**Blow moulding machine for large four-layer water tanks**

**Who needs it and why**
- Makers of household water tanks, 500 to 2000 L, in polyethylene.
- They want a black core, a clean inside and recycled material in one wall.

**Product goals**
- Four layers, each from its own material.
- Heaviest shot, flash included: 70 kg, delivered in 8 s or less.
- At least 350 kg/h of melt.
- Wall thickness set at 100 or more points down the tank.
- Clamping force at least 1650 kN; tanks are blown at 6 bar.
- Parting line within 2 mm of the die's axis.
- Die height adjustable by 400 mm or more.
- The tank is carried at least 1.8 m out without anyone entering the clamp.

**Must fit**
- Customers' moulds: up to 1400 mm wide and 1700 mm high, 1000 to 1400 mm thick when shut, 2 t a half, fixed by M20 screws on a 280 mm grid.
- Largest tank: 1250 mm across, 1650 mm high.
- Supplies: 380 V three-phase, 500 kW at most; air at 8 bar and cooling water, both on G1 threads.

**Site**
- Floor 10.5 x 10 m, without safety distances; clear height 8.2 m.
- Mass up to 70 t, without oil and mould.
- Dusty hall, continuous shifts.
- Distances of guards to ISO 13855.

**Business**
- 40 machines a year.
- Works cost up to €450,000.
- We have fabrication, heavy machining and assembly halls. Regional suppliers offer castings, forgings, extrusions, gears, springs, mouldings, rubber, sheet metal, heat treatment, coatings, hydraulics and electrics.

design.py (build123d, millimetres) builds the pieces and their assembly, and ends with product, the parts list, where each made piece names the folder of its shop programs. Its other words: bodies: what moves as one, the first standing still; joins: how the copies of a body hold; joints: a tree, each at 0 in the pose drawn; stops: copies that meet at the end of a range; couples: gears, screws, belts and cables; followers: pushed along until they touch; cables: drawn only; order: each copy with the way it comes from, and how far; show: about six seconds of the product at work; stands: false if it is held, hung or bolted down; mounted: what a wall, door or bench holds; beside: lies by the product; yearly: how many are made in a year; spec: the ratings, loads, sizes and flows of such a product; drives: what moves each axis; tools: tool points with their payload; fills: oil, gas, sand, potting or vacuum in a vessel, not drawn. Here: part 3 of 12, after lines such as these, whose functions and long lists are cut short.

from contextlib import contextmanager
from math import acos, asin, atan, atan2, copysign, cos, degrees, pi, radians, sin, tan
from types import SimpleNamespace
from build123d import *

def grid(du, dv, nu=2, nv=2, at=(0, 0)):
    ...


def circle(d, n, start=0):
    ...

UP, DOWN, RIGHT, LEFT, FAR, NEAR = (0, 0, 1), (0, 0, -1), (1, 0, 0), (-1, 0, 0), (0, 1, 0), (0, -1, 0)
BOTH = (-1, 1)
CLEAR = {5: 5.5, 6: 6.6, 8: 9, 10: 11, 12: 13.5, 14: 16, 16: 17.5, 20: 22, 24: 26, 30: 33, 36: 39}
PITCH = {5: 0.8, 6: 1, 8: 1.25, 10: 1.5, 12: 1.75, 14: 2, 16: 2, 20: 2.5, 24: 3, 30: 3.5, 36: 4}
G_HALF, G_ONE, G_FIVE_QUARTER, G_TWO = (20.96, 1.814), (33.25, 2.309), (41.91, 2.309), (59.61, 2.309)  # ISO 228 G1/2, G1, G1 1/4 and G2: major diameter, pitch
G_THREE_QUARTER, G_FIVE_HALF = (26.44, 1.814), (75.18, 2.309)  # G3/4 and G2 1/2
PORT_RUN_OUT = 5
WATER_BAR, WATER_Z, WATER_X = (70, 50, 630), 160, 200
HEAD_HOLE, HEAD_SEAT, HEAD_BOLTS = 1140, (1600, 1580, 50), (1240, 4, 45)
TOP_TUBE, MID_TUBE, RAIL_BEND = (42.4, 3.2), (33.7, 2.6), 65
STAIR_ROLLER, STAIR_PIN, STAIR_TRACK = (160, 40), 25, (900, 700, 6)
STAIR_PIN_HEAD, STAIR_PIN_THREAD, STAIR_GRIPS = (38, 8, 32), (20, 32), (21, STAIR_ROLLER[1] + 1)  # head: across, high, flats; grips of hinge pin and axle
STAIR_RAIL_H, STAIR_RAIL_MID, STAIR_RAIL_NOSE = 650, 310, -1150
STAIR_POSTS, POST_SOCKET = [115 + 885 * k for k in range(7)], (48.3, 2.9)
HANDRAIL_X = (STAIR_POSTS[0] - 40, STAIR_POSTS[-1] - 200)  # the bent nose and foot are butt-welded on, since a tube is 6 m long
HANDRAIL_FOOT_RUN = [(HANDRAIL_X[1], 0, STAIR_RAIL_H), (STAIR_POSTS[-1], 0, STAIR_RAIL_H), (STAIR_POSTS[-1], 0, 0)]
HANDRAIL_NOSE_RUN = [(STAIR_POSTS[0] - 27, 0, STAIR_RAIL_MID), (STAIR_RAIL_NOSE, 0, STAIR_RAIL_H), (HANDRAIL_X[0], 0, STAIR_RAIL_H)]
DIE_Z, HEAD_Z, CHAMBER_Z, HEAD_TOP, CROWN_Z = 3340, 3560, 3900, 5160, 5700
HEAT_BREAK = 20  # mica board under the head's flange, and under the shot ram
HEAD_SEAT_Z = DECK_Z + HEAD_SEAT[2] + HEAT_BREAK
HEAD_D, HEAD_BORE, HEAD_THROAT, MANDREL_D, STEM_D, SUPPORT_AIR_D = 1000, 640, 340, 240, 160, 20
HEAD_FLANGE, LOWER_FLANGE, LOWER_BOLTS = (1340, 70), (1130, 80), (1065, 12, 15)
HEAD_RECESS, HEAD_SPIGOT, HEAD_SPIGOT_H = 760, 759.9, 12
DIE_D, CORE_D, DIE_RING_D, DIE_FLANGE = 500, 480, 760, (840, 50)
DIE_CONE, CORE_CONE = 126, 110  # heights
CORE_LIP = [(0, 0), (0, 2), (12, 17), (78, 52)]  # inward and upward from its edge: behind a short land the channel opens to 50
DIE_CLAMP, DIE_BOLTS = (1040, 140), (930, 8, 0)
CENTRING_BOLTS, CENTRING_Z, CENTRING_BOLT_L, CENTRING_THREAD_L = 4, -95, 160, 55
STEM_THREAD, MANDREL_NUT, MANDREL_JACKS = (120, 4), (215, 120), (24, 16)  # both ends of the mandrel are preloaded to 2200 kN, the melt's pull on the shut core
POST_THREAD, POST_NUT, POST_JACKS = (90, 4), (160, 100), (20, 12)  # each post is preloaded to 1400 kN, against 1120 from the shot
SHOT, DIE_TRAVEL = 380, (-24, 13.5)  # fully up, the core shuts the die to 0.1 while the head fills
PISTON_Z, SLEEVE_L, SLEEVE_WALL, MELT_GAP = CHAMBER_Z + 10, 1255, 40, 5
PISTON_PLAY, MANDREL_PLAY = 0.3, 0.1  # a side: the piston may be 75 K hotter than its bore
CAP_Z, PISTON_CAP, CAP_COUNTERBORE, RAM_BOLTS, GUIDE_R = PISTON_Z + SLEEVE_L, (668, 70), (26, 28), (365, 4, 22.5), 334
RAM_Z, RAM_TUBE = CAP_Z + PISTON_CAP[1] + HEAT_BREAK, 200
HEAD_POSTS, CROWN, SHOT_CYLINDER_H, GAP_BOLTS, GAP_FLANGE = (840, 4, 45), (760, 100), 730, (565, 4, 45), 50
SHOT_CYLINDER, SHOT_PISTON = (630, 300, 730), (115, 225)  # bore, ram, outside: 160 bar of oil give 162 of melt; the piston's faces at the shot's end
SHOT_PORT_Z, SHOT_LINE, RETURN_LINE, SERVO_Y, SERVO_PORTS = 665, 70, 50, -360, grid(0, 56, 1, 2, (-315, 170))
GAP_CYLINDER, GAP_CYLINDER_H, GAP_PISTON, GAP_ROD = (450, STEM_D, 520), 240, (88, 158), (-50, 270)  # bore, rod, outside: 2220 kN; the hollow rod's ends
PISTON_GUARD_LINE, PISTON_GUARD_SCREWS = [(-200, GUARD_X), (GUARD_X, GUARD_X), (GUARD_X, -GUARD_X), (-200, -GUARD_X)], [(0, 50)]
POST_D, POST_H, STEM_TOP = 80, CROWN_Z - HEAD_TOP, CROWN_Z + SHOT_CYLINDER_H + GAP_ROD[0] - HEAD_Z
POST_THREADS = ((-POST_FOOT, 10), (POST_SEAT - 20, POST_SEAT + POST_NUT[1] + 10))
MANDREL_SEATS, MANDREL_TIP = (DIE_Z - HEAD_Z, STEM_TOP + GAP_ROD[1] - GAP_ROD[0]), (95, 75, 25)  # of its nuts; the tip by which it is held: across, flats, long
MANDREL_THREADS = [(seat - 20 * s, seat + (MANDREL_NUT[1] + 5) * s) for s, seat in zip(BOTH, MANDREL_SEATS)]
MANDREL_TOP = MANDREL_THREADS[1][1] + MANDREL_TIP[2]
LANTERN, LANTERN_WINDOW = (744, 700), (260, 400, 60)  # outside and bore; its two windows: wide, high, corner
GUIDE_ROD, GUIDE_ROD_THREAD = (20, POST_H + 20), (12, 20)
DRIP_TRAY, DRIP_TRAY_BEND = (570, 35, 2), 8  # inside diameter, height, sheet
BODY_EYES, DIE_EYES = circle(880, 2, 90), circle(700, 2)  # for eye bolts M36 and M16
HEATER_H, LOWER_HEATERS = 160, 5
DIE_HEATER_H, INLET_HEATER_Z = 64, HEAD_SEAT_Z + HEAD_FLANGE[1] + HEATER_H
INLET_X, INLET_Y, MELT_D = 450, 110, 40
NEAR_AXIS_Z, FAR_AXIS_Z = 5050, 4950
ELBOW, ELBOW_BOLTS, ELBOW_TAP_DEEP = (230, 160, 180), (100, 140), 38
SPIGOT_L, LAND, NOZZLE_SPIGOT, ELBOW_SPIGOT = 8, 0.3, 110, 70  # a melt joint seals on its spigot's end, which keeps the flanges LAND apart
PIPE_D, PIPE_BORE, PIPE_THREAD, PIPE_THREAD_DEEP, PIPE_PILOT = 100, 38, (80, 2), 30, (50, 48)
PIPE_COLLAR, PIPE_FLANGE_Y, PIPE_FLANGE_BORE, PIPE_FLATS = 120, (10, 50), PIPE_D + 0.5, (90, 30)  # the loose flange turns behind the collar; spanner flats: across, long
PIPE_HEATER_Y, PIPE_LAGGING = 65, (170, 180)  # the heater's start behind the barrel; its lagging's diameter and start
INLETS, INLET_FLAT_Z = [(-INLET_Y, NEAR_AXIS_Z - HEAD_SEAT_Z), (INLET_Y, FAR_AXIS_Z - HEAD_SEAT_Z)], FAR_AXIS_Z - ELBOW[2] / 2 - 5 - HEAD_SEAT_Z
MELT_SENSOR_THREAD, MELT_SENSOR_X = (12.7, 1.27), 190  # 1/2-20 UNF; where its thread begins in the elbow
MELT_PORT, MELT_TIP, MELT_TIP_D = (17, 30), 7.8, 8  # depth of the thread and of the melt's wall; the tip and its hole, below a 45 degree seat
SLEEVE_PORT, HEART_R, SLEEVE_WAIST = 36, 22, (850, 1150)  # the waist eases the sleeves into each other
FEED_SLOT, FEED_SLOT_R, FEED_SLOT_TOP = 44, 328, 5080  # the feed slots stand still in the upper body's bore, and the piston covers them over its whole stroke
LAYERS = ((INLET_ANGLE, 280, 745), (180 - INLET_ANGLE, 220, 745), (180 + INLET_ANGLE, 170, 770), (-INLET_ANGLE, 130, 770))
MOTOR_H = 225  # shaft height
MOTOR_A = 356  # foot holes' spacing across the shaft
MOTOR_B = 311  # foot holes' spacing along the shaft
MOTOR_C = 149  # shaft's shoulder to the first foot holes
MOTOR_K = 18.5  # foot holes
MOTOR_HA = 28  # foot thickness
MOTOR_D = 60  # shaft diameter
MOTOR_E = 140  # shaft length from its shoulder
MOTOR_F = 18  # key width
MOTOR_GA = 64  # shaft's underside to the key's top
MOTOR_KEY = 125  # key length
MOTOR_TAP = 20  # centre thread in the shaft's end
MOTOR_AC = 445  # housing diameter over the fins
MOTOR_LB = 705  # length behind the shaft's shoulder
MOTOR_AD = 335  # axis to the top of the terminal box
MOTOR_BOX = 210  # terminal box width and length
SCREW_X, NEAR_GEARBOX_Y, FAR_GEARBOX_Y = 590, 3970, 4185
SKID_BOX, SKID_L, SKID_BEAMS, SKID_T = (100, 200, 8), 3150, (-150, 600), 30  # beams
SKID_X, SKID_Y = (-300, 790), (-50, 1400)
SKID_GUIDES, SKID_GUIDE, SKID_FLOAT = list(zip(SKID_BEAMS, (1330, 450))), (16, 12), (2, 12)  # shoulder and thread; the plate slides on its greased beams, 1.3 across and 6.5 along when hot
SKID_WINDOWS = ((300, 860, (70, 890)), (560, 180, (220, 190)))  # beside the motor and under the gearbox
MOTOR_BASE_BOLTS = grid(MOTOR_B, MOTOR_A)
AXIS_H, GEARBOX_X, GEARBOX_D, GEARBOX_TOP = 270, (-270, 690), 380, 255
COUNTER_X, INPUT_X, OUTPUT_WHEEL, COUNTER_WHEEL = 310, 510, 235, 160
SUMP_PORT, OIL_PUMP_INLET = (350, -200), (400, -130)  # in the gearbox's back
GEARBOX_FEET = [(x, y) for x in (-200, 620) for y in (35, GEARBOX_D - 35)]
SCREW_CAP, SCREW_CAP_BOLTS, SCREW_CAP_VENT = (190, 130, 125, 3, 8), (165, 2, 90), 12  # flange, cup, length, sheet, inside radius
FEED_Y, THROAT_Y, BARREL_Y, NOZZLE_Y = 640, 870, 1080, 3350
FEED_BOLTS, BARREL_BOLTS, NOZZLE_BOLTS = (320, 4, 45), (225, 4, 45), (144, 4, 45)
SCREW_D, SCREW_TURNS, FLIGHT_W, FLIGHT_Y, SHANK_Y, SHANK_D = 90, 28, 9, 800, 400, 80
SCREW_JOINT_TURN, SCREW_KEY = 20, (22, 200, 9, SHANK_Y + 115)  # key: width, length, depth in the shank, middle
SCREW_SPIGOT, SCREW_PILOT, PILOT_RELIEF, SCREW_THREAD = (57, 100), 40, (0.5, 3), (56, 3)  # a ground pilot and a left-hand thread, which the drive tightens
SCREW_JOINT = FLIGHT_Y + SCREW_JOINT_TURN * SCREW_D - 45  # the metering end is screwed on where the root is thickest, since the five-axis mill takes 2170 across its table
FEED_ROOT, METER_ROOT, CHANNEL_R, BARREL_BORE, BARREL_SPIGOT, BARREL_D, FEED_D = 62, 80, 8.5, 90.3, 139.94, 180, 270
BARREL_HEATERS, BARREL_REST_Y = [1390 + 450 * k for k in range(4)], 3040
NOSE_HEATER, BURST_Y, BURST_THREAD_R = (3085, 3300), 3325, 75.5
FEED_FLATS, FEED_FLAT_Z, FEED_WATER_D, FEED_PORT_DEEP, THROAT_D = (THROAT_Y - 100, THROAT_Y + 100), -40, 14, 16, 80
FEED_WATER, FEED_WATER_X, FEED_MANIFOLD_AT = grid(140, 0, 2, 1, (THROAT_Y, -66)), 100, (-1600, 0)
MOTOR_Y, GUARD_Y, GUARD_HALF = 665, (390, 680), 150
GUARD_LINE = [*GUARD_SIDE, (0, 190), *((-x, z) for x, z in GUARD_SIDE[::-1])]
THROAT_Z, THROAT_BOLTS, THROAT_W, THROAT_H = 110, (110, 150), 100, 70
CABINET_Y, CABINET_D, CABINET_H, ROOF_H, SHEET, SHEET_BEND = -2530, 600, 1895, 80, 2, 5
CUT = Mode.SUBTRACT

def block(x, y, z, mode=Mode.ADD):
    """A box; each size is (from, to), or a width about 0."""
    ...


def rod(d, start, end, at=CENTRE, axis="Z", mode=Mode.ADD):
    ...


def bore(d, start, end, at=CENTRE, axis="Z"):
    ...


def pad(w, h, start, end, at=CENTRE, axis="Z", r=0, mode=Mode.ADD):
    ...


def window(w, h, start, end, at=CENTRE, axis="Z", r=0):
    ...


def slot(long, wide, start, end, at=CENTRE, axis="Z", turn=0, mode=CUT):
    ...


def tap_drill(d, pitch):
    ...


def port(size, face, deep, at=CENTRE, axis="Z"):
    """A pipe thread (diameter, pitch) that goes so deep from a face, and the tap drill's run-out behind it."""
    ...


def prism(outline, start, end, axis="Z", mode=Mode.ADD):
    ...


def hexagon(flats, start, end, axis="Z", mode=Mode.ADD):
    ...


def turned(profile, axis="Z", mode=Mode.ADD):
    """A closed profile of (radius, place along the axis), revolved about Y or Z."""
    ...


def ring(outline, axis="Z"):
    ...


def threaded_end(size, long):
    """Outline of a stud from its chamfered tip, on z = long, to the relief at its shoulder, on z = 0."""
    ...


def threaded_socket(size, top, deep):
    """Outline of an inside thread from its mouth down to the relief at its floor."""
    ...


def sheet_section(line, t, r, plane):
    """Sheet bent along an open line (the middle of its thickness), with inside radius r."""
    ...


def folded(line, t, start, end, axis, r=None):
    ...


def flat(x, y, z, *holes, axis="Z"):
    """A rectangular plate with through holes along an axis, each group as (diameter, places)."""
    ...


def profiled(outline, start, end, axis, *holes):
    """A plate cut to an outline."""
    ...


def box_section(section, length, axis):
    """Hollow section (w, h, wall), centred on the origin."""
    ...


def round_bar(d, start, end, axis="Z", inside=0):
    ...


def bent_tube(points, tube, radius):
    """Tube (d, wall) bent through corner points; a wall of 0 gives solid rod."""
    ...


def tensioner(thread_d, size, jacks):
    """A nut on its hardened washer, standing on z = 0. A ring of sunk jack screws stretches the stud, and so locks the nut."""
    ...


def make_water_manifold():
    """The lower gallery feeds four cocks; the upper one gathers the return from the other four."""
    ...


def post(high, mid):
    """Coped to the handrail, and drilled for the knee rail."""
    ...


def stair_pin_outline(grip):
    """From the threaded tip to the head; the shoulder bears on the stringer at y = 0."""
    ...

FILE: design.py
def stair_pin(grip):
    head, high, flats = STAIR_PIN_HEAD
    with BuildPart() as part:
        turned([(0, STAIR_PIN_THREAD[1]), *stair_pin_outline(grip), (0, -grip - high)], "Y")
        for s in BOTH:
            block((s * flats / 2, s * head), (-grip - high, -grip), head, CUT)
    return part.part


def make_stair_nut():
    with BuildPart() as part:
        hexagon(30, 0, 18)
        rod(28, 18, 24)
        bore(STAIR_PIN_THREAD[0], 0, 24)
    return part.part


def make_stair_hinge_pin():
    return stair_pin(STAIR_GRIPS[0])


def make_stair_axle():
    return stair_pin(STAIR_GRIPS[1])


def make_stair_roller():
    return round_bar(STAIR_ROLLER[0], -STAIR_ROLLER[1] - 0.5, -0.5, "Y", STAIR_PIN)


def make_stair_track():
    return flat(*STAIR_TRACK[:2], (0, STAIR_TRACK[2]), (CLEAR[12], grid(STAIR_TRACK[0] - 60, STAIR_TRACK[1] - 60)))


def make_post_socket():
    return round_bar(POST_SOCKET[0], 0, 100, inside=POST_SOCKET[0] - 2 * POST_SOCKET[1])


def make_stair_post():
    return post(STAIR_RAIL_H, STAIR_RAIL_MID)


def make_stair_handrail():
    return round_bar(TOP_TUBE[0], *HANDRAIL_X, "X", TOP_TUBE[0] - 2 * TOP_TUBE[1])


def make_handrail_foot():
    return bent_tube(HANDRAIL_FOOT_RUN, TOP_TUBE, RAIL_BEND)


def make_handrail_nose():
    return bent_tube(HANDRAIL_NOSE_RUN, TOP_TUBE, RAIL_BEND)


def make_stair_knee_rail():
    with BuildPart() as part:
        add(round_bar(MID_TUBE[0], STAIR_POSTS[0] - 21, STAIR_POSTS[-1] - 10, "X", MID_TUBE[0] - 2 * MID_TUBE[1]))
        bore(TOP_TUBE[0] + 0.1, -30, 30, [(STAIR_POSTS[-1], 0)])
    return part.part


# ---------------------------------------------------------------- Accumulator head
def upper_body_outline():
    """Like all the head's outlines: the outside from the foot up, and the inside from the top down."""
    high, (flange, thick) = HEAD_TOP - HEAD_SEAT_Z, HEAD_FLANGE
    return ([(flange / 2, 0), (flange / 2, thick), (HEAD_D / 2, thick), (HEAD_D / 2, high)],
            [(HEAD_BORE / 2 + 3, high), (HEAD_BORE / 2, high - 8), (HEAD_BORE / 2, HEAD_SPIGOT_H), (HEAD_RECESS / 2, HEAD_SPIGOT_H), (HEAD_RECESS / 2, 0)])


def feed_slots():
    return [circle(2 * FEED_SLOT_R, 1, angle)[0] for angle, _, _ in LAYERS]


def make_upper_head_body():
    high, thick = HEAD_TOP - HEAD_SEAT_Z, HEAD_FLANGE[1]
    with BuildPart() as part:
        ring(upper_body_outline())
        bore(CLEAR[30], 0, thick, circle(*HEAD_BOLTS))
        bore(30, 0, 54, circle(*LOWER_BOLTS))
        bore(POST_THREAD[0], high - 116, high, circle(*HEAD_POSTS))
        bore(GUIDE_ROD_THREAD[0], high - 28, high, [(GUIDE_R, 0)])
        bore(36, high - 70, high, BODY_EYES)
        for s in BOTH:
            block((s * INLET_X, s * HEAD_D), HEAD_D, (INLET_FLAT_Z, high), CUT)
            bore(16, s * INLET_X, s * (INLET_X - ELBOW_TAP_DEEP), [hole for at in INLETS for hole in grid(*ELBOW_BOLTS, at=at)], "X")
            bore(ELBOW_SPIGOT, s * INLET_X, s * (INLET_X - SPIGOT_L), INLETS, "X")
        bore(MELT_D, -INLET_X, INLET_X, INLETS, "X")
        bore(FEED_SLOT, 0, FEED_SLOT_TOP - HEAD_SEAT_Z, feed_slots())
    return part.part


def lower_body_outline():
    high, floor, (flange, thick) = HEAD_SEAT_Z - HEAD_Z, CHAMBER_Z - HEAD_Z, LOWER_FLANGE
    return ([(HEAD_D / 2, 0), (HEAD_D / 2, high - thick), (flange / 2, high - thick), (flange / 2, high), (HEAD_SPIGOT / 2, high), (HEAD_SPIGOT / 2, high + HEAD_SPIGOT_H)],
            [(HEAD_BORE / 2, high + HEAD_SPIGOT_H), (HEAD_BORE / 2, floor), (HEAD_THROAT / 2, floor - 150), (HEAD_THROAT / 2, 0)])


def make_lower_head_body():
    high = HEAD_SEAT_Z - HEAD_Z
    with BuildPart() as part:
        ring(lower_body_outline())
        bore(CLEAR[30], high - LOWER_FLANGE[1], high, circle(*LOWER_BOLTS))
        bore(36, high - 70, high, BODY_EYES)
        bore(24, 0, 52, circle(*DIE_BOLTS))
    return part.part


def die_ring_outline():
    high, (flange, thick) = HEAD_Z - DIE_Z, DIE_FLANGE
    return [(DIE_RING_D / 2, -high), (DIE_RING_D / 2, -thick), (flange / 2, -thick), (flange / 2, 0)], [(HEAD_THROAT / 2, 0), (HEAD_THROAT / 2, DIE_CONE - high), (DIE_D / 2, -high)]


def make_die_ring():
    with BuildPart() as part:
        ring(die_ring_outline())
        bore(16, -36, 0, DIE_EYES)
    return part.part


def centring_places():
    return [Rot(0, 0, 360 * k / CENTRING_BOLTS + 180 / DIE_BOLTS[1]) * Pos(DIE_RING_D / 2 + CENTRING_BOLT_L, 0, CENTRING_Z) * Rot(0, 90, 0) for k in range(CENTRING_BOLTS)]


def die_clamp_outline():
    (d, high), (flange, thick) = DIE_CLAMP, DIE_FLANGE
    return [(d / 2, -high), (d / 2, 0)], [(flange / 2 + 5, 0), (flange / 2 + 5, -thick), (DIE_RING_D / 2 + 5, -thick), (DIE_RING_D / 2 + 5, -high)]


def make_die_clamp_ring():
    with BuildPart() as part:
        ring(die_clamp_outline())
        bore(CLEAR[24], -DIE_CLAMP[1], 0, circle(*DIE_BOLTS))
        with Locations(*centring_places()):
            Cylinder(12, 2 * CENTRING_BOLT_L, mode=CUT)
            Cylinder(CLEAR[24] / 2, 2 * (CENTRING_BOLT_L - CENTRING_THREAD_L), mode=CUT)
    return part.part


def die_core_outline():
    foot, hole = DIE_Z - HEAD_Z, STEM_THREAD[0] / 2 + 0.05
    return [*((CORE_D / 2 - r, foot + z) for r, z in CORE_LIP), (MANDREL_D / 2, foot + CORE_CONE), (MANDREL_D / 2, 0)], [(hole, 0), (hole, foot)]


def make_die_core():
    with BuildPart() as part:
        ring(die_core_outline())
        bore(20, DIE_Z - HEAD_Z, DIE_Z - HEAD_Z + 25, circle(300, 2))  # for the pins of a lifting cradle
    return part.part


def mandrel_outline():
    """One shank passes through the core and the other through the gap cylinder's hollow rod."""
    r, shank, ((_, foot), (_, end)) = MANDREL_D / 2 - MANDREL_PLAY, STEM_THREAD[0] / 2, MANDREL_THREADS
    return [(shank - 3, foot), (shank, foot + 3), (shank, 0), (r, 0), (r, 1140), (STEM_D / 2, 1210), (STEM_D / 2, STEM_TOP), (shank, STEM_TOP),
            (shank, end - 3), (shank - 3, end), (MANDREL_TIP[0] / 2, end), (MANDREL_TIP[0] / 2, MANDREL_TOP)]


def make_mandrel():
    (d, flats, long), foot = MANDREL_TIP, MANDREL_THREADS[0][1]
    with BuildPart() as part:
        turned([*mandrel_outline(), (SUPPORT_AIR_D / 2, MANDREL_TOP), (SUPPORT_AIR_D / 2, foot)])
        for s in BOTH:
            block((s * flats / 2, s * d), d, (MANDREL_TOP - long, MANDREL_TOP), CUT)
        port(G_THREE_QUARTER, MANDREL_TOP, -17)  # G3/4 port
    return part.part


def sleeve_screws(k, turn=0):
    return circle(HEAD_BORE - (2 * k + 1) * SLEEVE_WALL, 2, 60 * (k + 1) - turn)


def sleeve_outline(k):
    """Sleeve 0 runs in the bore. Each further one is relieved outside, to spread one layer."""
    outside, inside = HEAD_BORE / 2 - k * SLEEVE_WALL - (0.03 if k else PISTON_PLAY), HEAD_BORE / 2 - (k + 1) * SLEEVE_WALL
    if not k:
        return [(outside, 0), (outside, SLEEVE_L)], [(inside, SLEEVE_L), (inside, 80), (outside - 4, 0)]
    foot, (_, fall, feed), (waist, collar) = 100 * (k < len(LAYERS)), LAYERS[k - 1], SLEEVE_WAIST
    return ([(inside + 4, foot), (outside - MELT_GAP, foot + 80), (outside - MELT_GAP, feed - fall), (outside, feed - fall),
             (outside, waist), (outside - 1, waist + 4), (outside - 1, collar - 4), (outside, collar), (outside, SLEEVE_L)],
            [(inside, SLEEVE_L), (inside, foot)])


def heart_line(k):
    """Half way round a sleeve from its port, on +x. The gap under it shortens as the channel loses pressure, so that the layer flows evenly."""
    r, (_, fall, feed) = HEAD_BORE / 2 - k * SLEEVE_WALL, LAYERS[k - 1]
    return [(r * cos(pi * s), r * sin(pi * s), feed - fall * s * (1.4 - 0.4 * s)) for s in (n / 24 for n in range(25))]


def heart_channel(k):
    """Cuts a layer's two half-round channels, and the gap below them."""
    r, (_, fall, feed), course = HEAD_BORE / 2 - k * SLEEVE_WALL + 5, LAYERS[k - 1], heart_line(k)
    with BuildPart(mode=CUT):
        prism([(r, feed), *((x, z) for x, _, z in course[2:-1:2]), (-r, feed - fall - 5), (r, feed - fall - 5)], -r, r, "Y")
        bore(2 * sleeve_outline(k)[0][1][0], 0, SLEEVE_L)
    with Locations(Pos(course[0]), Pos(course[-1]) * Rot(0, 0, 180)):
        Sphere(HEART_R + 3, rotation=(90, 0, 0), mode=CUT)
    with BuildLine(mode=Mode.PRIVATE) as path:
        Spline(*course)
    with BuildSketch(Plane(path.line @ 0, (path.line % 0).cross(Vector(UP)), path.line % 0), mode=Mode.PRIVATE) as section:
        Circle(HEART_R)
    channel_half = sweep(section.sketch, path.line, is_frenet=True, mode=Mode.PRIVATE)
    add(channel_half, mode=CUT)
    mirror(channel_half, Plane.XZ, mode=CUT)


def sleeve_turn(k):
    """A distributor is drawn with its own port on +x."""
    return LAYERS[k - 1][0] if k else 0


def sleeve_ports(k):
    """Angle and height of the holes that pass the inner layers through a sleeve."""
    return [(angle - sleeve_turn(k), feed) for angle, _, feed in LAYERS[k:]]


def piston_sleeve(k):
    with BuildPart() as part:
        turned([(-r, z) for side in sleeve_outline(k) for r, z in side])
        if k:
            heart_channel(k)
        for angle, feed in sleeve_ports(k):
            with Locations(Rot(0, 0, angle) * Pos(HEAD_BORE / 2 - (k + 0.5) * SLEEVE_WALL, 0, feed) * Rot(0, 90, 0)):
                Cylinder(SLEEVE_PORT / 2, SLEEVE_WALL + 10, mode=CUT)
        bore(16, SLEEVE_L - 36, SLEEVE_L, sleeve_screws(k, sleeve_turn(k)))
    return part.part


def make_ring_piston():
    return piston_sleeve(0)


def make_first_distributor():
    return piston_sleeve(1)


def make_second_distributor():
    return piston_sleeve(2)


def make_third_distributor():
    return piston_sleeve(3)


def make_fourth_distributor():
    return piston_sleeve(4)


def cap_screws():
    return [hole for k in range(len(LAYERS) + 1) for hole in sleeve_screws(k)]


def make_piston_cap():
    d, thick = PISTON_CAP
    with BuildPart() as part:
        rod(d, 0, thick)
        bore(STEM_D + 4, 0, thick)
        bore(CLEAR[16], 0, thick, cap_screws())
        bore(CAP_COUNTERBORE[0], thick - CAP_COUNTERBORE[1], thick, cap_screws())
        bore(20, thick - 38, thick, circle(*RAM_BOLTS))
        bore(GUIDE_ROD[0] + 2, 0, thick, [(GUIDE_R, 0)])  # runs on the guide rod, which keeps the ports in line with the feed slots
    return part.part


def make_head_insulator():
    with BuildPart() as part:
        add(round_bar(HEAD_FLANGE[0], 0, HEAT_BREAK, inside=HEAD_HOLE))
        bore(CLEAR[30], 0, HEAT_BREAK, circle(*HEAD_BOLTS))
    return part.part


def make_ram_insulator():
    with BuildPart() as part:
        add(round_bar(DRIP_TRAY[0], 0, HEAT_BREAK, inside=STEM_D + 4))
        bore(CLEAR[20], 0, HEAT_BREAK, circle(*RAM_BOLTS))
    return part.part


def make_piston_guard():
    """It embraces the shot cylinder's crown, and covers the lantern's windows."""
    with BuildPart() as part:
        folded(PISTON_GUARD_LINE, SHEET, 6 - POST_H, CROWN[1] - 20, "Z", SHEET_BEND)
        window(6, 300, -CROWN[0], CROWN[0], grid(30, 0, 9, 1, (0, -POST_H / 2)), "Y")  # vents
        bore(CLEAR[8], -CROWN[0], CROWN[0], PISTON_GUARD_SCREWS, "Y")
    return part.part


def make_drip_tray():
    """Keeps the shot cylinder's leak oil out of the melt."""
    d, high, t = DRIP_TRAY
    with BuildPart() as part:
        rod(d + 2 * t, 0, high)
        fillet(part.edges().sort_by(Axis.Z)[0], DRIP_TRAY_BEND + t)
        offset(amount=-t, openings=part.faces().sort_by(Axis.Z)[-1])
        bore(STEM_D + 4, 0, t)
        bore(CLEAR[20], 0, t, circle(*RAM_BOLTS))
    return part.part


def make_shot_guide_rod():
    (d, long), (screw, reach) = GUIDE_ROD, GUIDE_ROD_THREAD
    with BuildPart() as part:
        turned([(0, -reach), *((r, -z) for r, z in threaded_end((screw, PITCH[screw]), reach)), (d / 2, 0), (d / 2, long - 3), (d / 2 - 3, long), (0, long)])
    return part.part


def head_post_outline():
    """Waisted between its threads, so that it stretches and the lantern takes most of each shot's swing."""
    r, ((foot, low), (high, top)) = (POST_THREAD[0] - 0.3) / 2, POST_THREADS  # class 6g
    return [(r - 3, foot), (r, foot + 3), (r, low), (POST_D / 2, low + 20), (POST_D / 2, high - 20), (r, high), (r, top - 3), (r - 3, top)]


def make_head_post():
    outline = head_post_outline()
    with BuildPart() as part:
        turned([(0, outline[0][1]), *outline, (0, outline[-1][1])])
    return part.part


def make_head_lantern():
    """The posts clamp it between the head and the shot cylinder."""
    wide, high, corner = LANTERN_WINDOW
    with BuildPart() as part:
        add(round_bar(LANTERN[0], 0, POST_H, inside=LANTERN[1]))
        window(wide, high, -LANTERN[0], LANTERN[0], [(0, POST_H / 2)], "Y", corner)
    return part.part


def make_post_nut():
    return tensioner(POST_THREAD[0], POST_NUT, POST_JACKS)


def make_mandrel_nut():
    return tensioner(STEM_THREAD[0], MANDREL_NUT, MANDREL_JACKS)


def make_shot_cylinder():
    """Single-acting: oil only pushes, and the melt lifts the piston. The room under it breathes and drains into the drip tray."""
    (bore_d, ram, outside), top, tube = SHOT_CYLINDER, SHOT_CYLINDER_H, RAM_TUBE / 2
    floor, roof = SHOT_PISTON[0], SHOT_PISTON[1] + SHOT
    with BuildPart() as part:
        for span in ((0, CROWN[1]), (roof, top)):
            pad(CROWN[0], CROWN[0], *span, r=80)
        rod(outside, 0, top)
        add(round_bar(LANTERN[1] - 0.2, -8, 0, inside=600))  # pilot
        turned([(tube, 0), (ram / 2 + 0.1, 0), (ram / 2 + 0.1, floor), (bore_d / 2, floor), (bore_d / 2, roof), (tube, roof)], mode=CUT)
        bore(STEM_D + 0.4, 0, top)
        bore(POST_THREAD[0] + 2, 0, top, circle(*HEAD_POSTS))
        bore(GUIDE_ROD[0] + 1, -8, 30, [(GUIDE_R, 0)])
        bore(20, top - 40, top, circle(*GAP_BOLTS))
        for s in BOTH:
            bore(8, s * CROWN[0] / 2, s * (CROWN[0] / 2 - 20), PISTON_GUARD_SCREWS, "Y")
        bore(SHOT_LINE, -CROWN[0] / 2, -170, [(0, SHOT_PORT_Z)], "X")
        bore(SHOT_LINE - 2, roof, SHOT_PORT_Z, [(-220, 0)])
        bore(30, 0, floor, circle(500, 2))  # vents
        rod(50, CROWN[0] / 2, CROWN[0] / 2 + 80, [(0, SHOT_PORT_Z)], "X")  # head of the stroke transducer
    return part.part


def make_shot_ram():
    foot, inside, (low, high) = RAM_Z + DRIP_TRAY[2] - CROWN_Z, RAM_TUBE / 2 + 0.1, SHOT_PISTON
    piston, ram = SHOT_CYLINDER[0] / 2 - 0.1, SHOT_CYLINDER[1] / 2
    with BuildPart() as part:
        turned([(inside, foot), (210, foot), (210, foot + 40), (ram, foot + 40), (ram, low), (piston, low), (piston, high), (inside, high)])
        bore(CLEAR[20], foot, foot + 40, circle(*RAM_BOLTS))
    return part.part


def make_gap_cylinder():
    bore_d, rod_d, outside = GAP_CYLINDER
    with BuildPart() as part:
        rod(610, 0, GAP_FLANGE)
        rod(outside, 0, GAP_CYLINDER_H)
        block(120, (SERVO_Y, 0), (110, 230))  # servo valve
        bore(25, -60, 0, SERVO_PORTS, "X")
        bore(bore_d, *(z + travel for z, travel in zip(GAP_PISTON, DIE_TRAVEL)))
        bore(rod_d + 0.2, 0, GAP_CYLINDER_H)
        bore(CLEAR[20], 0, GAP_FLANGE, circle(*GAP_BOLTS))
    return part.part


def make_gap_rod():
    with BuildPart() as part:
        rod(GAP_CYLINDER[1], *GAP_ROD)
        rod(GAP_CYLINDER[0] - 0.2, *GAP_PISTON)
        bore(STEM_THREAD[0] + 0.1, *GAP_ROD)
    return part.part


def band_heater(d, high, straps):
    with BuildPart() as part:
        rod(d + 80, 0, high)
        block(100, (0, d / 2 + 62), (high / 2 - 25, high / 2 + 25))  # terminal box
        bore(d, 0, high)
        pad(90, 30, -d / 2 - 60, -d / 2 - 30, [(0, z) for z in straps], "Y")  # strap lugs
        block(20, (-d, 0), (0, high), CUT)
        rod(10, -60, 60, [(-d / 2 - 50, z) for z in straps], "X")  # strap screws
    return part.part


def body_band():
    return band_heater(HEAD_D, HEATER_H, (HEATER_H / 4, 3 * HEATER_H / 4))


def band_seam(z):
    r = HEAD_D / 2 + 40
    turned([(r - 3, z), (r + 1, z - 4), (r + 1, z + 4)], mode=CUT)


def make_head_heater():
    """The lower body's set of bands, each a zone of its own."""
    with BuildPart() as part:
        add([Pos(0, 0, k * HEATER_H) * body_band() for k in range(LOWER_HEATERS)])
        for k in range(1, LOWER_HEATERS):
            band_seam(k * HEATER_H)
    return part.part


def make_die_heater():
    return band_heater(DIE_RING_D, DIE_HEATER_H, [DIE_HEATER_H / 2])


def make_clamp_ring_heater():
    return band_heater(DIE_CLAMP[0], DIE_HEATER_H, [DIE_HEATER_H / 2])


def make_inlet_heater():
    """The upper body's two bands. The top one is cut out over the elbows."""
    high = HEAD_TOP - INLET_HEATER_Z
    with BuildPart() as part:
        add(band_heater(HEAD_D, high, (40, high - 40)))
        block(2 * HEAD_D, 2 * INLET_Y + ELBOW[1] + 10, (0, NEAR_AXIS_Z + ELBOW[2] / 2 + 2 - INLET_HEATER_Z), CUT)
        add(Pos(0, 0, -HEATER_H) * body_band())
        band_seam(0)
    return part.part


# ---------------------------------------------------------------- Motor
def motor_helper(part):
    return part.moved(Plane(origin=(0, 0, MOTOR_H), x_dir=(0, 1, 0), z_dir=(1, 0, 0)).location)  # drawn upright, then laid on its feet

def make_motor_housing():
    front, back = -0.14 * MOTOR_AC, -MOTOR_LB + 0.4 * MOTOR_AC  # the finned part
    with BuildPart() as housing:
        with Locations((0, 0, front)):
            Cylinder(MOTOR_AC * 0.44, front - back, align=(Align.CENTER, Align.CENTER, Align.MAX))
            Cylinder(MOTOR_AC * 0.48, MOTOR_AC * 0.12, align=(Align.CENTER, Align.CENTER, Align.MAX))  # front shield
            Cylinder(MOTOR_AC * 0.46, MOTOR_AC * 0.09, align=(Align.CENTER, Align.CENTER, Align.MIN))
            Cylinder(MOTOR_AC * 0.2, -front - 1, align=(Align.CENTER, Align.CENTER, Align.MIN))  # bearing seat
        long = MOTOR_B + 3 * MOTOR_K
        with Locations((0, -MOTOR_H, -MOTOR_C - MOTOR_B / 2)):
            with Locations((MOTOR_A / 2 + 1.4 * MOTOR_K, 0, 0)):
                Box(MOTOR_A / 2 + 1.4 * MOTOR_K - 0.26 * MOTOR_AC, MOTOR_HA, long, align=(Align.MAX, Align.MIN, Align.CENTER))  # feet
            with Locations((-MOTOR_A / 2 - 1.4 * MOTOR_K, 0, 0)):
                Box(MOTOR_A / 2 + 1.4 * MOTOR_K - 0.26 * MOTOR_AC, MOTOR_HA, long, align=(Align.MIN, Align.MIN, Align.CENTER))
            with Locations((0.3 * MOTOR_AC, 0, 0), (-0.3 * MOTOR_AC, 0, 0)):
                Box(0.08 * MOTOR_AC, MOTOR_H - 0.25 * MOTOR_AC, long, align=(Align.CENTER, Align.MIN, Align.CENTER))
        with Locations(*[Location((x, -MOTOR_H, z), (90, 0, 0)) for x in (-MOTOR_A / 2, MOTOR_A / 2) for z in (-MOTOR_C, -MOTOR_C - MOTOR_B)]):
            Cylinder(MOTOR_K / 2, 3 * MOTOR_HA, mode=Mode.SUBTRACT)
        with Locations((0, MOTOR_AD - 1, front - MOTOR_BOX * 0.62)):
            Box(MOTOR_BOX, MOTOR_AD - MOTOR_AC * 0.4, MOTOR_BOX, align=(Align.CENTER, Align.MAX, Align.CENTER))  # terminal box
        with Locations((0, MOTOR_AD - 4, front - MOTOR_BOX * 0.62)):
            Box(MOTOR_BOX + 4, 8, MOTOR_BOX + 4)  # its lid
            with GridLocations(MOTOR_BOX - 10, 0.1, 2, 1):
                with Locations((0, 4, MOTOR_BOX / 2 - 5), (0, 4, 5 - MOTOR_BOX / 2)):
                    Box(6, 2, 6, mode=Mode.SUBTRACT)  # screws, sunk
        with Locations(Location((MOTOR_BOX / 2, (MOTOR_AD + MOTOR_AC / 2) / 2 - 4, front - MOTOR_BOX * 0.62), (0, 90, 0))):
            Cylinder(MOTOR_AD * 0.08, 6)  # cable entry, plugged
        Cylinder(MOTOR_D / 2 + 0.1, 3 * MOTOR_LB, mode=Mode.SUBTRACT)
        with Locations((0, 0, (front + back) / 2)):
            Cylinder(0.22 * MOTOR_AC + 0.5, (front - back) / 2 + 6, mode=Mode.SUBTRACT)  # the rotor's room
        with BuildSketch(Plane.XY.offset(front)):
            with PolarLocations(MOTOR_AC * 0.45, 36):
                Rectangle(MOTOR_AC * 0.1, MOTOR_AC * 0.018)
        extrude(amount=back - front)  # cooling fins
    return motor_helper(housing.part)


def make_motor_cowl():
    with BuildPart() as cowl:
        with Locations((0, 0, -MOTOR_LB)):
            Cylinder(MOTOR_AC / 2, MOTOR_AC * 0.4, align=(Align.CENTER, Align.CENTER, Align.MIN))
        fillet(cowl.edges().group_by(Axis.Z)[0], MOTOR_AC * 0.05)
        with Locations((0, 0, 3 - MOTOR_LB)):
            Cylinder(MOTOR_AC * 0.47, MOTOR_AC, align=(Align.CENTER, Align.CENTER, Align.MIN), mode=Mode.SUBTRACT)
        with BuildSketch(Plane.XY.offset(-MOTOR_LB)):
            for k in (0.36, 0.3, 0.24, 0.18, 0.12):
                Circle(MOTOR_AC * (k + 0.018))
                Circle(MOTOR_AC * (k - 0.018), mode=Mode.SUBTRACT)
            with PolarLocations(0, 3):
                Rectangle(MOTOR_AC, MOTOR_AC * 0.04, mode=Mode.SUBTRACT)  # spokes
        extrude(amount=4, mode=Mode.SUBTRACT)  # air grille
    return motor_helper(cowl.part)


def make_motor_shaft():
    with BuildPart() as shaft:
        with Locations((0, 0, MOTOR_E)):
            Cylinder(MOTOR_D / 2, MOTOR_E + MOTOR_LB - 0.1 * MOTOR_AC, align=(Align.CENTER, Align.CENTER, Align.MAX))
        chamfer(shaft.edges().group_by(Axis.Z)[-1], MOTOR_D * 0.05)
        with Locations((0, MOTOR_GA - MOTOR_D / 2, MOTOR_E / 2)):
            Box(MOTOR_F, MOTOR_D / 2, MOTOR_KEY, align=(Align.CENTER, Align.MAX, Align.CENTER))  # key
        with Locations((0, 0, MOTOR_E)):
            Cylinder(MOTOR_TAP / 2, 4 * MOTOR_TAP, mode=Mode.SUBTRACT)
        with Locations((0, 0, 0.13 * MOTOR_AC - MOTOR_LB / 2)):
            Cylinder(0.22 * MOTOR_AC, MOTOR_LB / 2 - 0.27 * MOTOR_AC)  # rotor
        with Locations((0, 0, -MOTOR_LB + 0.2 * MOTOR_AC)):
            Cylinder(MOTOR_AC * 0.1, MOTOR_AC * 0.16)  # fan
            with PolarLocations(MOTOR_AC * 0.22, 7):
                Box(MOTOR_AC * 0.28, 3, MOTOR_AC * 0.16)
    return motor_helper(shaft.part)


# ---------------------------------------------------------------- Extruders
def skid_beam(section):
    with BuildPart() as part:
        add(box_section(section, SKID_L, "Y"))
        bore(SKID_GUIDE[1], 0, section[1], [(0, y - SKID_Y[0] - SKID_L / 2) for _, y in SKID_GUIDES])
    return part.part


def make_skid_beam():
    return skid_beam(SKID_BOX)


def make_low_skid_beam():
    return skid_beam((SKID_BOX[1], SKID_BOX[0], SKID_BOX[2]))


def guard_bolts(x=0):
    return grid(2 * GUARD_HALF + 40, 0, 2, 1, (x, sum(GUARD_Y) / 2))


def skid_blank():
    with BuildPart() as part:
        add(flat(SKID_X, SKID_Y, SKID_T))
        for wide, long, at in SKID_WINDOWS:
            window(wide, long, -SKID_T, SKID_T, [at], r=50)
    return part.part


def make_skid_plate():
    with BuildPart() as part:
        add(skid_blank())
        bore(20, -SKID_T, SKID_T, GEARBOX_FEET)
        bore(8, -SKID_T, SKID_T, guard_bolts(INPUT_X))
        slot(*(SKID_GUIDE[0] + 2 * play for play in SKID_FLOAT[::-1]), -SKID_T, SKID_T, SKID_GUIDES, turn=90)
    return part.part


def make_skid_guide():
    """Shoulder screw ISO 7379, standing on its shoulder."""
    (d, thread_d), grip = SKID_GUIDE, SKID_T + 0.25
    with BuildPart() as part:
        rod(thread_d, -18, 0)
        rod(d, 0, grip)
        rod(24, grip, grip + 11)
        hexagon(8, grip + 5, grip + 11, mode=CUT)
    return part.part


def make_motor_base():
    under, rails = MOTOR_H - AXIS_H, grid(MOTOR_B, 0, 2, 1)
    with BuildPart() as part:
        pad(70, 480, under, 0, rails)
        pad(MOTOR_B, 50, under, under + 10, grid(0, MOTOR_A, 1, 2))
        window(18, 480, -28, 0, rails)  # T-slots 18, DIN 650
        window(30, 480, -28, -16, rails)
        pad(28, 28, -26, -16, MOTOR_BASE_BOLTS)
        rod(16, -16, MOTOR_HA + 20, MOTOR_BASE_BOLTS)
    return part.part


def make_motor_nut():
    with BuildPart() as part:
        hexagon(24, 0, 14.8)
        bore(16, 0, 14.8)
    return part.part


def make_barrel_rest():
    """Its top is flat: the hot head carries the barrel's nose 1.3 sideways and 0.9 up."""
    foot, seat = -AXIS_H - SKID_T, -BARREL_D / 2
    return profiled([(-200, foot), (650, foot), (650, foot + 60), (130, seat), (-130, seat), (-200, foot + 60)], -12.5, 12.5, "Y")


def gearbox_case(hand):
    """Two-stage helical extruder gearbox, with the thrust bearing's housing in front."""
    def side(places):
        return [(hand * x, v) for x, v in places]

    ends = tuple(hand * x for x in GEARBOX_X)
    with BuildPart() as part:
        block(ends, (0, GEARBOX_D), (-AXIS_H, GEARBOX_TOP))
        fillet(part.edges().filter_by(Axis.Y), 12)
        rod(360, GEARBOX_D, FEED_Y, axis="Y")
        pad(780, 270, -15, 0, side([(230, 5)]), "Y", r=40)  # bearing wall
        for x, d in ((0, 250), (COUNTER_X - 20, 200), (INPUT_X, 170)):
            rod(d, -30, 0, side([(x, 0)]), "Y")  # bearing covers and their screws
            rod(16, -38, -30, side([(x + u, v) for u, v in circle(d - 28, 6)]), "Y")
        rod(90, -85, 0, side([(INPUT_X, 0)]), "Y")  # oil pump
        rod(40, -105, 0, side([(INPUT_X, 0)]), "Y")
        rod(80, -14, 0, side([(-180, 185), (610, 185)]), "Y")  # lifting bosses
        bore(36, -14, 30, side([(-180, 185), (610, 185)]), "Y")
        window(130, 50, 0, 45, side([(20, 200), (410, 200)]), "Y", r=10)
        for start, end in ((0, 70), (GEARBOX_D, GEARBOX_D - 70)):
            window(120, 100, start, end, side([(x, 85 - AXIS_H) for x in (-195, 210, 615)]), "Y", r=10)  # pockets over the feet
        rod(30, -30, 0, side([SUMP_PORT]), "Y")  # unions of the oil pump's suction pipe
        rod(30, -30, 0, side([OIL_PUMP_INLET]), "Y")
        for end, inward in zip(ends, (hand, -hand)):
            window(70, 80, end, end + 18 * inward, grid(210, 170, 2, 3, (GEARBOX_D / 2, -5)), "X", r=8)
        pad(420, 220, GEARBOX_TOP, GEARBOX_TOP + 10, side([(230, GEARBOX_D / 2)]), r=20)  # inspection cover
        for end, inward in zip(ends, (hand, -hand)):  # the seam between the case's halves
            block((end, end + 3 * inward), (0, GEARBOX_D), 4, CUT)
            block((end, end + 65 * inward), (0, 3), 4, CUT)
        for x, r, d, start, end in ((0, OUTPUT_WHEEL, 130, 0, FEED_Y), (COUNTER_X, COUNTER_WHEEL, 70, 80, 300), (INPUT_X, 50, 48, 80, GEARBOX_D)):
            bore(2 * r + 6, 120, 260, side([(x, 0)]), "Y")
            bore(d + 0.1, start, end, side([(x, 0)]), "Y")
        bore(60, -30, 0, axis="Y")
        bore(CLEAR[20], -AXIS_H, 35 - AXIS_H, side(GEARBOX_FEET))
        bore(20, FEED_Y - 40, FEED_Y, circle(*FEED_BOLTS), "Y")
        bore(8, -30, -12, circle(*SCREW_CAP_BOLTS), "Y")
    return part.part


def make_right_gearbox():
    return gearbox_case(1)


def make_left_gearbox():
    return gearbox_case(-1)


def make_gearbox_output():
    with BuildPart() as part:
        rod(130, 0, FEED_Y - 1, axis="Y")
        rod(2 * OUTPUT_WHEEL, 195, 259.9, axis="Y")
        bore(40, 0, SHANK_Y - 60, axis="Y")
        bore(CLEAR[24], 0, SHANK_Y, axis="Y")
        bore(SHANK_D, SHANK_Y, FEED_Y, axis="Y")
        block(22, (SHANK_Y, FEED_Y), (0, SHANK_D / 2 + 5.4), CUT)  # keyed hub 80
    return part.part


def make_gearbox_countershaft():
    with BuildPart() as part:
        rod(70, 80, 299.9, axis="Y")
        rod(2 * COUNTER_WHEEL, 125, 185, axis="Y")
        rod(2 * (COUNTER_X - OUTPUT_WHEEL) - 0.6, 195, 255, axis="Y")
    return part.part


def make_gearbox_input():
    with BuildPart() as part:
        rod(48, 80, GEARBOX_D + 110, axis="Y")
        rod(2 * (INPUT_X - COUNTER_X - COUNTER_WHEEL) - 0.6, 125, 259.9, axis="Y")
        block(14, (GEARBOX_D + 10, GEARBOX_D + 105), (0, 27.5))  # keyed shaft 48
    return part.part


def jaw_coupling(d, key, key_top, start, shaft_end):
    """Size 65, between a keyed shaft and the motor's."""
    motor_end = MOTOR_Y - MOTOR_E
    with BuildPart() as part:
        rod(115, start, motor_end + 75, axis="Y")
        rod(135, motor_end - 63, motor_end + 28, axis="Y")
        for size, wide, top, span in ((d, key, key_top, (start, shaft_end)), (MOTOR_D, MOTOR_F, 34.4, (motor_end, motor_end + 75))):
            bore(size, *span, axis="Y")
            block(wide, span, (0, top), CUT)
    return part.part


def make_extruder_coupling():
    return jaw_coupling(48, 14, 27.8, GEARBOX_D + 35, GEARBOX_D + 110)


def make_coupling_guard():
    with BuildPart() as part:
        folded(GUARD_LINE, SHEET, *GUARD_Y, "Y", SHEET_BEND)
        bore(CLEAR[8], -AXIS_H, SHEET - AXIS_H, guard_bolts())
    return part.part


def make_screw_cap():
    flange, cup, long, t, bend = SCREW_CAP
    line = [(SCREW_CAP_VENT / 2, t / 2), ((cup - t) / 2, t / 2), ((cup - t) / 2, long - t / 2), (flange / 2, long - t / 2)]
    with BuildPart() as part:
        revolve(sheet_section(line, t, bend, Plane.XZ))
        bore(CLEAR[8], long - t, long, circle(*SCREW_CAP_BOLTS))
        bore(SCREW_CAP_VENT, 0, t, circle(76, 6))
    return part.part


def screw_root(turns):
    """Radius of the root so many turns on: it dips in over one turn; then come feed, compression and metering zones of 10, 9 and 9 turns."""
    dip, squeeze = min(turns, 0) ** 2, min(max((turns - 10) / 9, 0), 1)
    return (FEED_ROOT + (SCREW_D + 20 - FEED_ROOT) * dip + (METER_ROOT - FEED_ROOT) * squeeze) / 2


def screw_channel(turns):
    """Cuts these turns of the channel: right-handed, at a pitch of one diameter."""
    with BuildSketch(Plane.YZ, mode=Mode.PRIVATE) as section:
        RectangleRounded(30, SCREW_D - FLIGHT_W, CHANNEL_R, align=Align.MIN)
    stations = [[turn + k / 16 for k in range(17)] for turn in turns]
    add([loft([Rot(0, 0, 360 * t) * Pos(0, screw_root(t), FLIGHT_Y + t * SCREW_D) * section.sketch for t in turn], clean=False, mode=Mode.PRIVATE) for turn in stations], clean=False, mode=CUT)


def extruder_screw_outline():
    shank, (spigot, reach), neck = SHANK_D / 2 - 0.02, SCREW_SPIGOT, SCREW_JOINT - SCREW_PILOT - 2
    return ([(shank - 2, SHANK_Y), (shank, SHANK_Y + 2), (shank, FEED_Y), (SCREW_D / 2, FEED_Y), (SCREW_D / 2, SCREW_JOINT)],
            [(spigot / 2, SCREW_JOINT), (spigot / 2, neck), *threaded_socket(SCREW_THREAD, neck, reach - SCREW_PILOT + 6)])


def screw_front_outline():
    deep, wide = PILOT_RELIEF
    pilot, neck, end = SCREW_SPIGOT[0] / 2 - 0.01, SCREW_JOINT - SCREW_PILOT, FLIGHT_Y + SCREW_TURNS * SCREW_D - 5
    return [*((r, neck - z) for r, z in threaded_end(SCREW_THREAD, SCREW_SPIGOT[1] - SCREW_PILOT)), (pilot, neck), (pilot, SCREW_JOINT - wide),
            (pilot - deep, SCREW_JOINT - wide), (pilot - deep, SCREW_JOINT), (SCREW_D / 2, SCREW_JOINT), (SCREW_D / 2, end), (METER_ROOT / 2 - 1, end), (METER_ROOT / 2 - 1, end + 15), (0, end + 33)]


def make_extruder_screw():
    (wide, long, deep, middle), (outside, socket) = SCREW_KEY, extruder_screw_outline()
    with BuildPart() as part:
        turned([(0, SHANK_Y), *outside, *socket, (0, socket[-1][1])])
        screw_channel(range(-1, SCREW_JOINT_TURN))
        slot(long, wide, -SHANK_D / 2, deep - SHANK_D / 2, [(0, middle)], "Y", 90)  # keyed shaft 80
        bore(24, SHANK_Y, SHANK_Y + 52)
    return part.part


def make_screw_front():
    with BuildPart() as part:
        turned([(0, SCREW_JOINT - SCREW_SPIGOT[1]), *screw_front_outline()])
        screw_channel(range(SCREW_JOINT_TURN - 2, SCREW_TURNS))
    return part.part


def make_screw_key():
    wide, long, deep, middle = SCREW_KEY
    with BuildPart() as part:
        slot(long, wide, -SHANK_D / 2 - 5, deep - SHANK_D / 2, [(0, middle)], "Y", 90, Mode.ADD)
    return part.part


def feed_housing_outline():
    return [(180, FEED_Y), (180, FEED_Y + 35), (FEED_D / 2, FEED_Y + 35), (FEED_D / 2, BARREL_Y)], [(70, BARREL_Y), (70, BARREL_Y - 10), (BARREL_BORE / 2, BARREL_Y - 10), (BARREL_BORE / 2, FEED_Y)]


def make_feed_housing():
    with BuildPart() as part:
        ring(feed_housing_outline(), "Y")
        block(FEED_D, FEED_FLATS, (THROAT_Z, FEED_D), CUT)
        bore(THROAT_D, 0, THROAT_Z, [(0, THROAT_Y)])
        bore(10, THROAT_Z - 22, THROAT_Z, grid(*THROAT_BOLTS, at=(0, THROAT_Y)))
        bore(CLEAR[20], FEED_Y, FEED_Y + 35, circle(*FEED_BOLTS), "Y")
        bore(20, BARREL_Y - 45, BARREL_Y, circle(*BARREL_BOLTS), "Y")
        bore(FEED_WATER_D, -FEED_D / 2, FEED_D / 2, FEED_WATER, "X")  # cooling water
        for s in BOTH:
            block((s * FEED_WATER_X, s * FEED_D), FEED_FLATS, (-FEED_D, FEED_FLAT_Z), CUT)
            port(G_HALF, s * FEED_WATER_X, -s * FEED_PORT_DEEP, FEED_WATER, "X")  # G1/2 ports
    return part.part


def make_feed_water_manifold():
    with BuildPart() as part:
        add(make_water_manifold())
        port(G_ONE, WATER_BAR[2] / 2, -20, [(0, -WATER_BAR[1] / 2)])  # G1 outlet
    return part.part


def melt_seat(r):
    """The point at this radius on the 45 degree seat of a 1/2-20 UNF melt port, whose thread begins at z = 0."""
    return r, r - tap_drill(*MELT_SENSOR_THREAD) / 2 - MELT_PORT[0] - PORT_RUN_OUT


def melt_port(place, sunk):
    """Cuts that port, with its thread so far under the outside."""
    (deep, wall), major, core = MELT_PORT, MELT_SENSOR_THREAD[0] / 2, tap_drill(*MELT_SENSOR_THREAD) / 2
    with BuildPart(mode=Mode.PRIVATE) as hole:
        turned([(0, sunk), (CLEAR[12] / 2, sunk), (CLEAR[12] / 2, 0), (major, 0), (major, -deep), (core, -deep), melt_seat(core), melt_seat(MELT_TIP_D / 2), (MELT_TIP_D / 2, -wall - 5), (0, -wall - 5)])
    add(place * hole.part, mode=CUT)


def melt_nose():
    """Thread, sealing cone and tip of what is screwed into a melt port."""
    major = MELT_SENSOR_THREAD[0] / 2
    turned([(0, 0), (major, 0), (major, -14), (5.25, -14), melt_seat(5.25), melt_seat(MELT_TIP / 2), (MELT_TIP / 2, -MELT_PORT[1]), (0, -MELT_PORT[1])])


def barrel_outline():
    return ([(BARREL_SPIGOT / 2, BARREL_Y - 10), (BARREL_SPIGOT / 2, BARREL_Y), (FEED_D / 2, BARREL_Y), (FEED_D / 2, BARREL_Y + 35), (BARREL_D / 2, BARREL_Y + 35), (BARREL_D / 2, NOZZLE_Y)],
            [(NOZZLE_SPIGOT / 2, NOZZLE_Y), (NOZZLE_SPIGOT / 2, NOZZLE_Y - SPIGOT_L), (BARREL_BORE / 2, NOZZLE_Y - SPIGOT_L), (BARREL_BORE / 2, BARREL_Y - 10)])


def make_barrel():
    with BuildPart() as part:
        ring(barrel_outline(), "Y")
        bore(CLEAR[20], BARREL_Y, BARREL_Y + 35, circle(*BARREL_BOLTS), "Y")
        bore(20, NOZZLE_Y - 42, NOZZLE_Y, circle(*NOZZLE_BOLTS), "Y")
        melt_port(Pos(0, BURST_Y, -BURST_THREAD_R) * Rot(0, 180, 0), BARREL_D / 2 - BURST_THREAD_R + 1)
        bore(8, 60, BARREL_D / 2, [(y, 0) for y in BARREL_HEATERS], "X")  # thermocouple wells
    return part.part


def make_barrel_heater():
    """Four zones with blowers, and an insulated band on the nose."""
    with BuildPart() as part:
        for y in BARREL_HEATERS:
            pad(300, 300, y - 210, y + 210, axis="Y", r=50)  # hood
            block((20, 110), (y - 45, y + 45), (150, 280))
            rod(220, y - 45, y + 45, [(0, 280)], "Y")  # blower and its motor
            rod(110, y + 45, y + 170, [(0, 280)], "Y")
            bore(100, y - 45, y - 20, [(0, 280)], "Y")
        pad(300, 300, *NOSE_HEATER, axis="Y", r=100)
        block((-45, -5), (BARREL_HEATERS[0], NOSE_HEATER[1]), (145, 165))  # wiring duct
        bore(BARREL_D, BARREL_Y, NOZZLE_Y, axis="Y")
    return part.part


def make_rupture_plug():
    """Its disc lies flush with the barrel's bore, ahead of the flights; it vents downward."""
    with BuildPart() as part:
        melt_nose()
        rod(12, 0, 22)
        hexagon(17, 22, 36)
        bore(5, 0.5 - MELT_PORT[1], 36)
    return part.part


def melt_pipe_length(gearbox_y):
    return gearbox_y - NOZZLE_Y - INLET_Y - ELBOW[1] / 2


def melt_pipe_outline(gearbox_y):
    """A spigot and collar toward the barrel; a thread and pilot toward the elbow."""
    long, spigot, pilot = melt_pipe_length(gearbox_y), NOZZLE_SPIGOT / 2 - 0.05, PIPE_PILOT[0] / 2 - 0.05
    shoulder, stud, end = long - 2, PIPE_THREAD_DEEP - 3, long + PIPE_PILOT[1]
    return ([(spigot, -SPIGOT_L), (spigot, LAND), (PIPE_COLLAR / 2, LAND), (PIPE_COLLAR / 2, PIPE_FLANGE_Y[0]), (PIPE_D / 2, PIPE_FLANGE_Y[0]), (PIPE_D / 2, shoulder),
             *((x, shoulder + y) for x, y in threaded_end(PIPE_THREAD, stud)[::-1]), (pilot, shoulder + stud), (pilot, end)],
            [(PIPE_BORE / 2, end), (PIPE_BORE / 2, 30), (BARREL_BORE / 2, -SPIGOT_L)])


def melt_pipe(gearbox_y):
    long, (flats, reach) = melt_pipe_length(gearbox_y), PIPE_FLATS
    with BuildPart() as part:
        ring(melt_pipe_outline(gearbox_y), "Y")
        for s in BOTH:
            block((s * flats / 2, s * PIPE_D), (long - reach, long), PIPE_D, CUT)
    return part.part


def make_pipe_flange():
    """Loose on its pipe, so that its holes meet the barrel's at whatever angle the pipe comes tight in the elbow."""
    with BuildPart() as part:
        add(round_bar(BARREL_D, *PIPE_FLANGE_Y, "Y", PIPE_FLANGE_BORE))
        bore(CLEAR[20], *PIPE_FLANGE_Y, circle(*NOZZLE_BOLTS), "Y")
    return part.part


def make_short_melt_pipe():
    return melt_pipe(NEAR_GEARBOX_Y)


def make_long_melt_pipe():
    return melt_pipe(FAR_GEARBOX_Y)


def pipe_heater(gearbox_y):
    """Its lagging stops short of the flange, to leave room for the screws."""
    span = (PIPE_HEATER_Y, melt_pipe_length(gearbox_y) - PIPE_FLATS[1])
    with BuildPart() as part:
        rod(PIPE_D + 10, *span, axis="Y")
        rod(PIPE_LAGGING[0], PIPE_LAGGING[1], span[1], axis="Y")
        block(30, span, (0, PIPE_D))  # clamp lugs
        bore(PIPE_D, *span, axis="Y")
        block(6, span, (0, PIPE_D), CUT)
    return part.part


def make_short_pipe_heater():
    return pipe_heater(NEAR_GEARBOX_Y)


def make_long_pipe_heater():
    return pipe_heater(FAR_GEARBOX_Y)


def make_melt_elbow():
    (long, wide, high), turn = ELBOW, SCREW_X - INLET_X
    with BuildPart() as part:
        block((LAND, long), wide, high)
        rod(ELBOW_SPIGOT - 0.1, -SPIGOT_L, LAND, axis="X")
        bore(MELT_D, -SPIGOT_L, turn + MELT_D / 2, axis="X")
        bore(PIPE_BORE, -wide / 2, 0, [(turn, 0)], "Y")
        bore(PIPE_PILOT[0], -wide / 2, PIPE_PILOT[1] - wide / 2, [(turn, 0)], "Y")
        port(PIPE_THREAD, -wide / 2, PIPE_THREAD_DEEP, [(turn, 0)], "Y")
        bore(CLEAR[16], 0, long, grid(*ELBOW_BOLTS), "X")
        melt_port(Pos(MELT_SENSOR_X, 0, 0) * Rot(0, 90, 0), long - MELT_SENSOR_X)
    return part.part
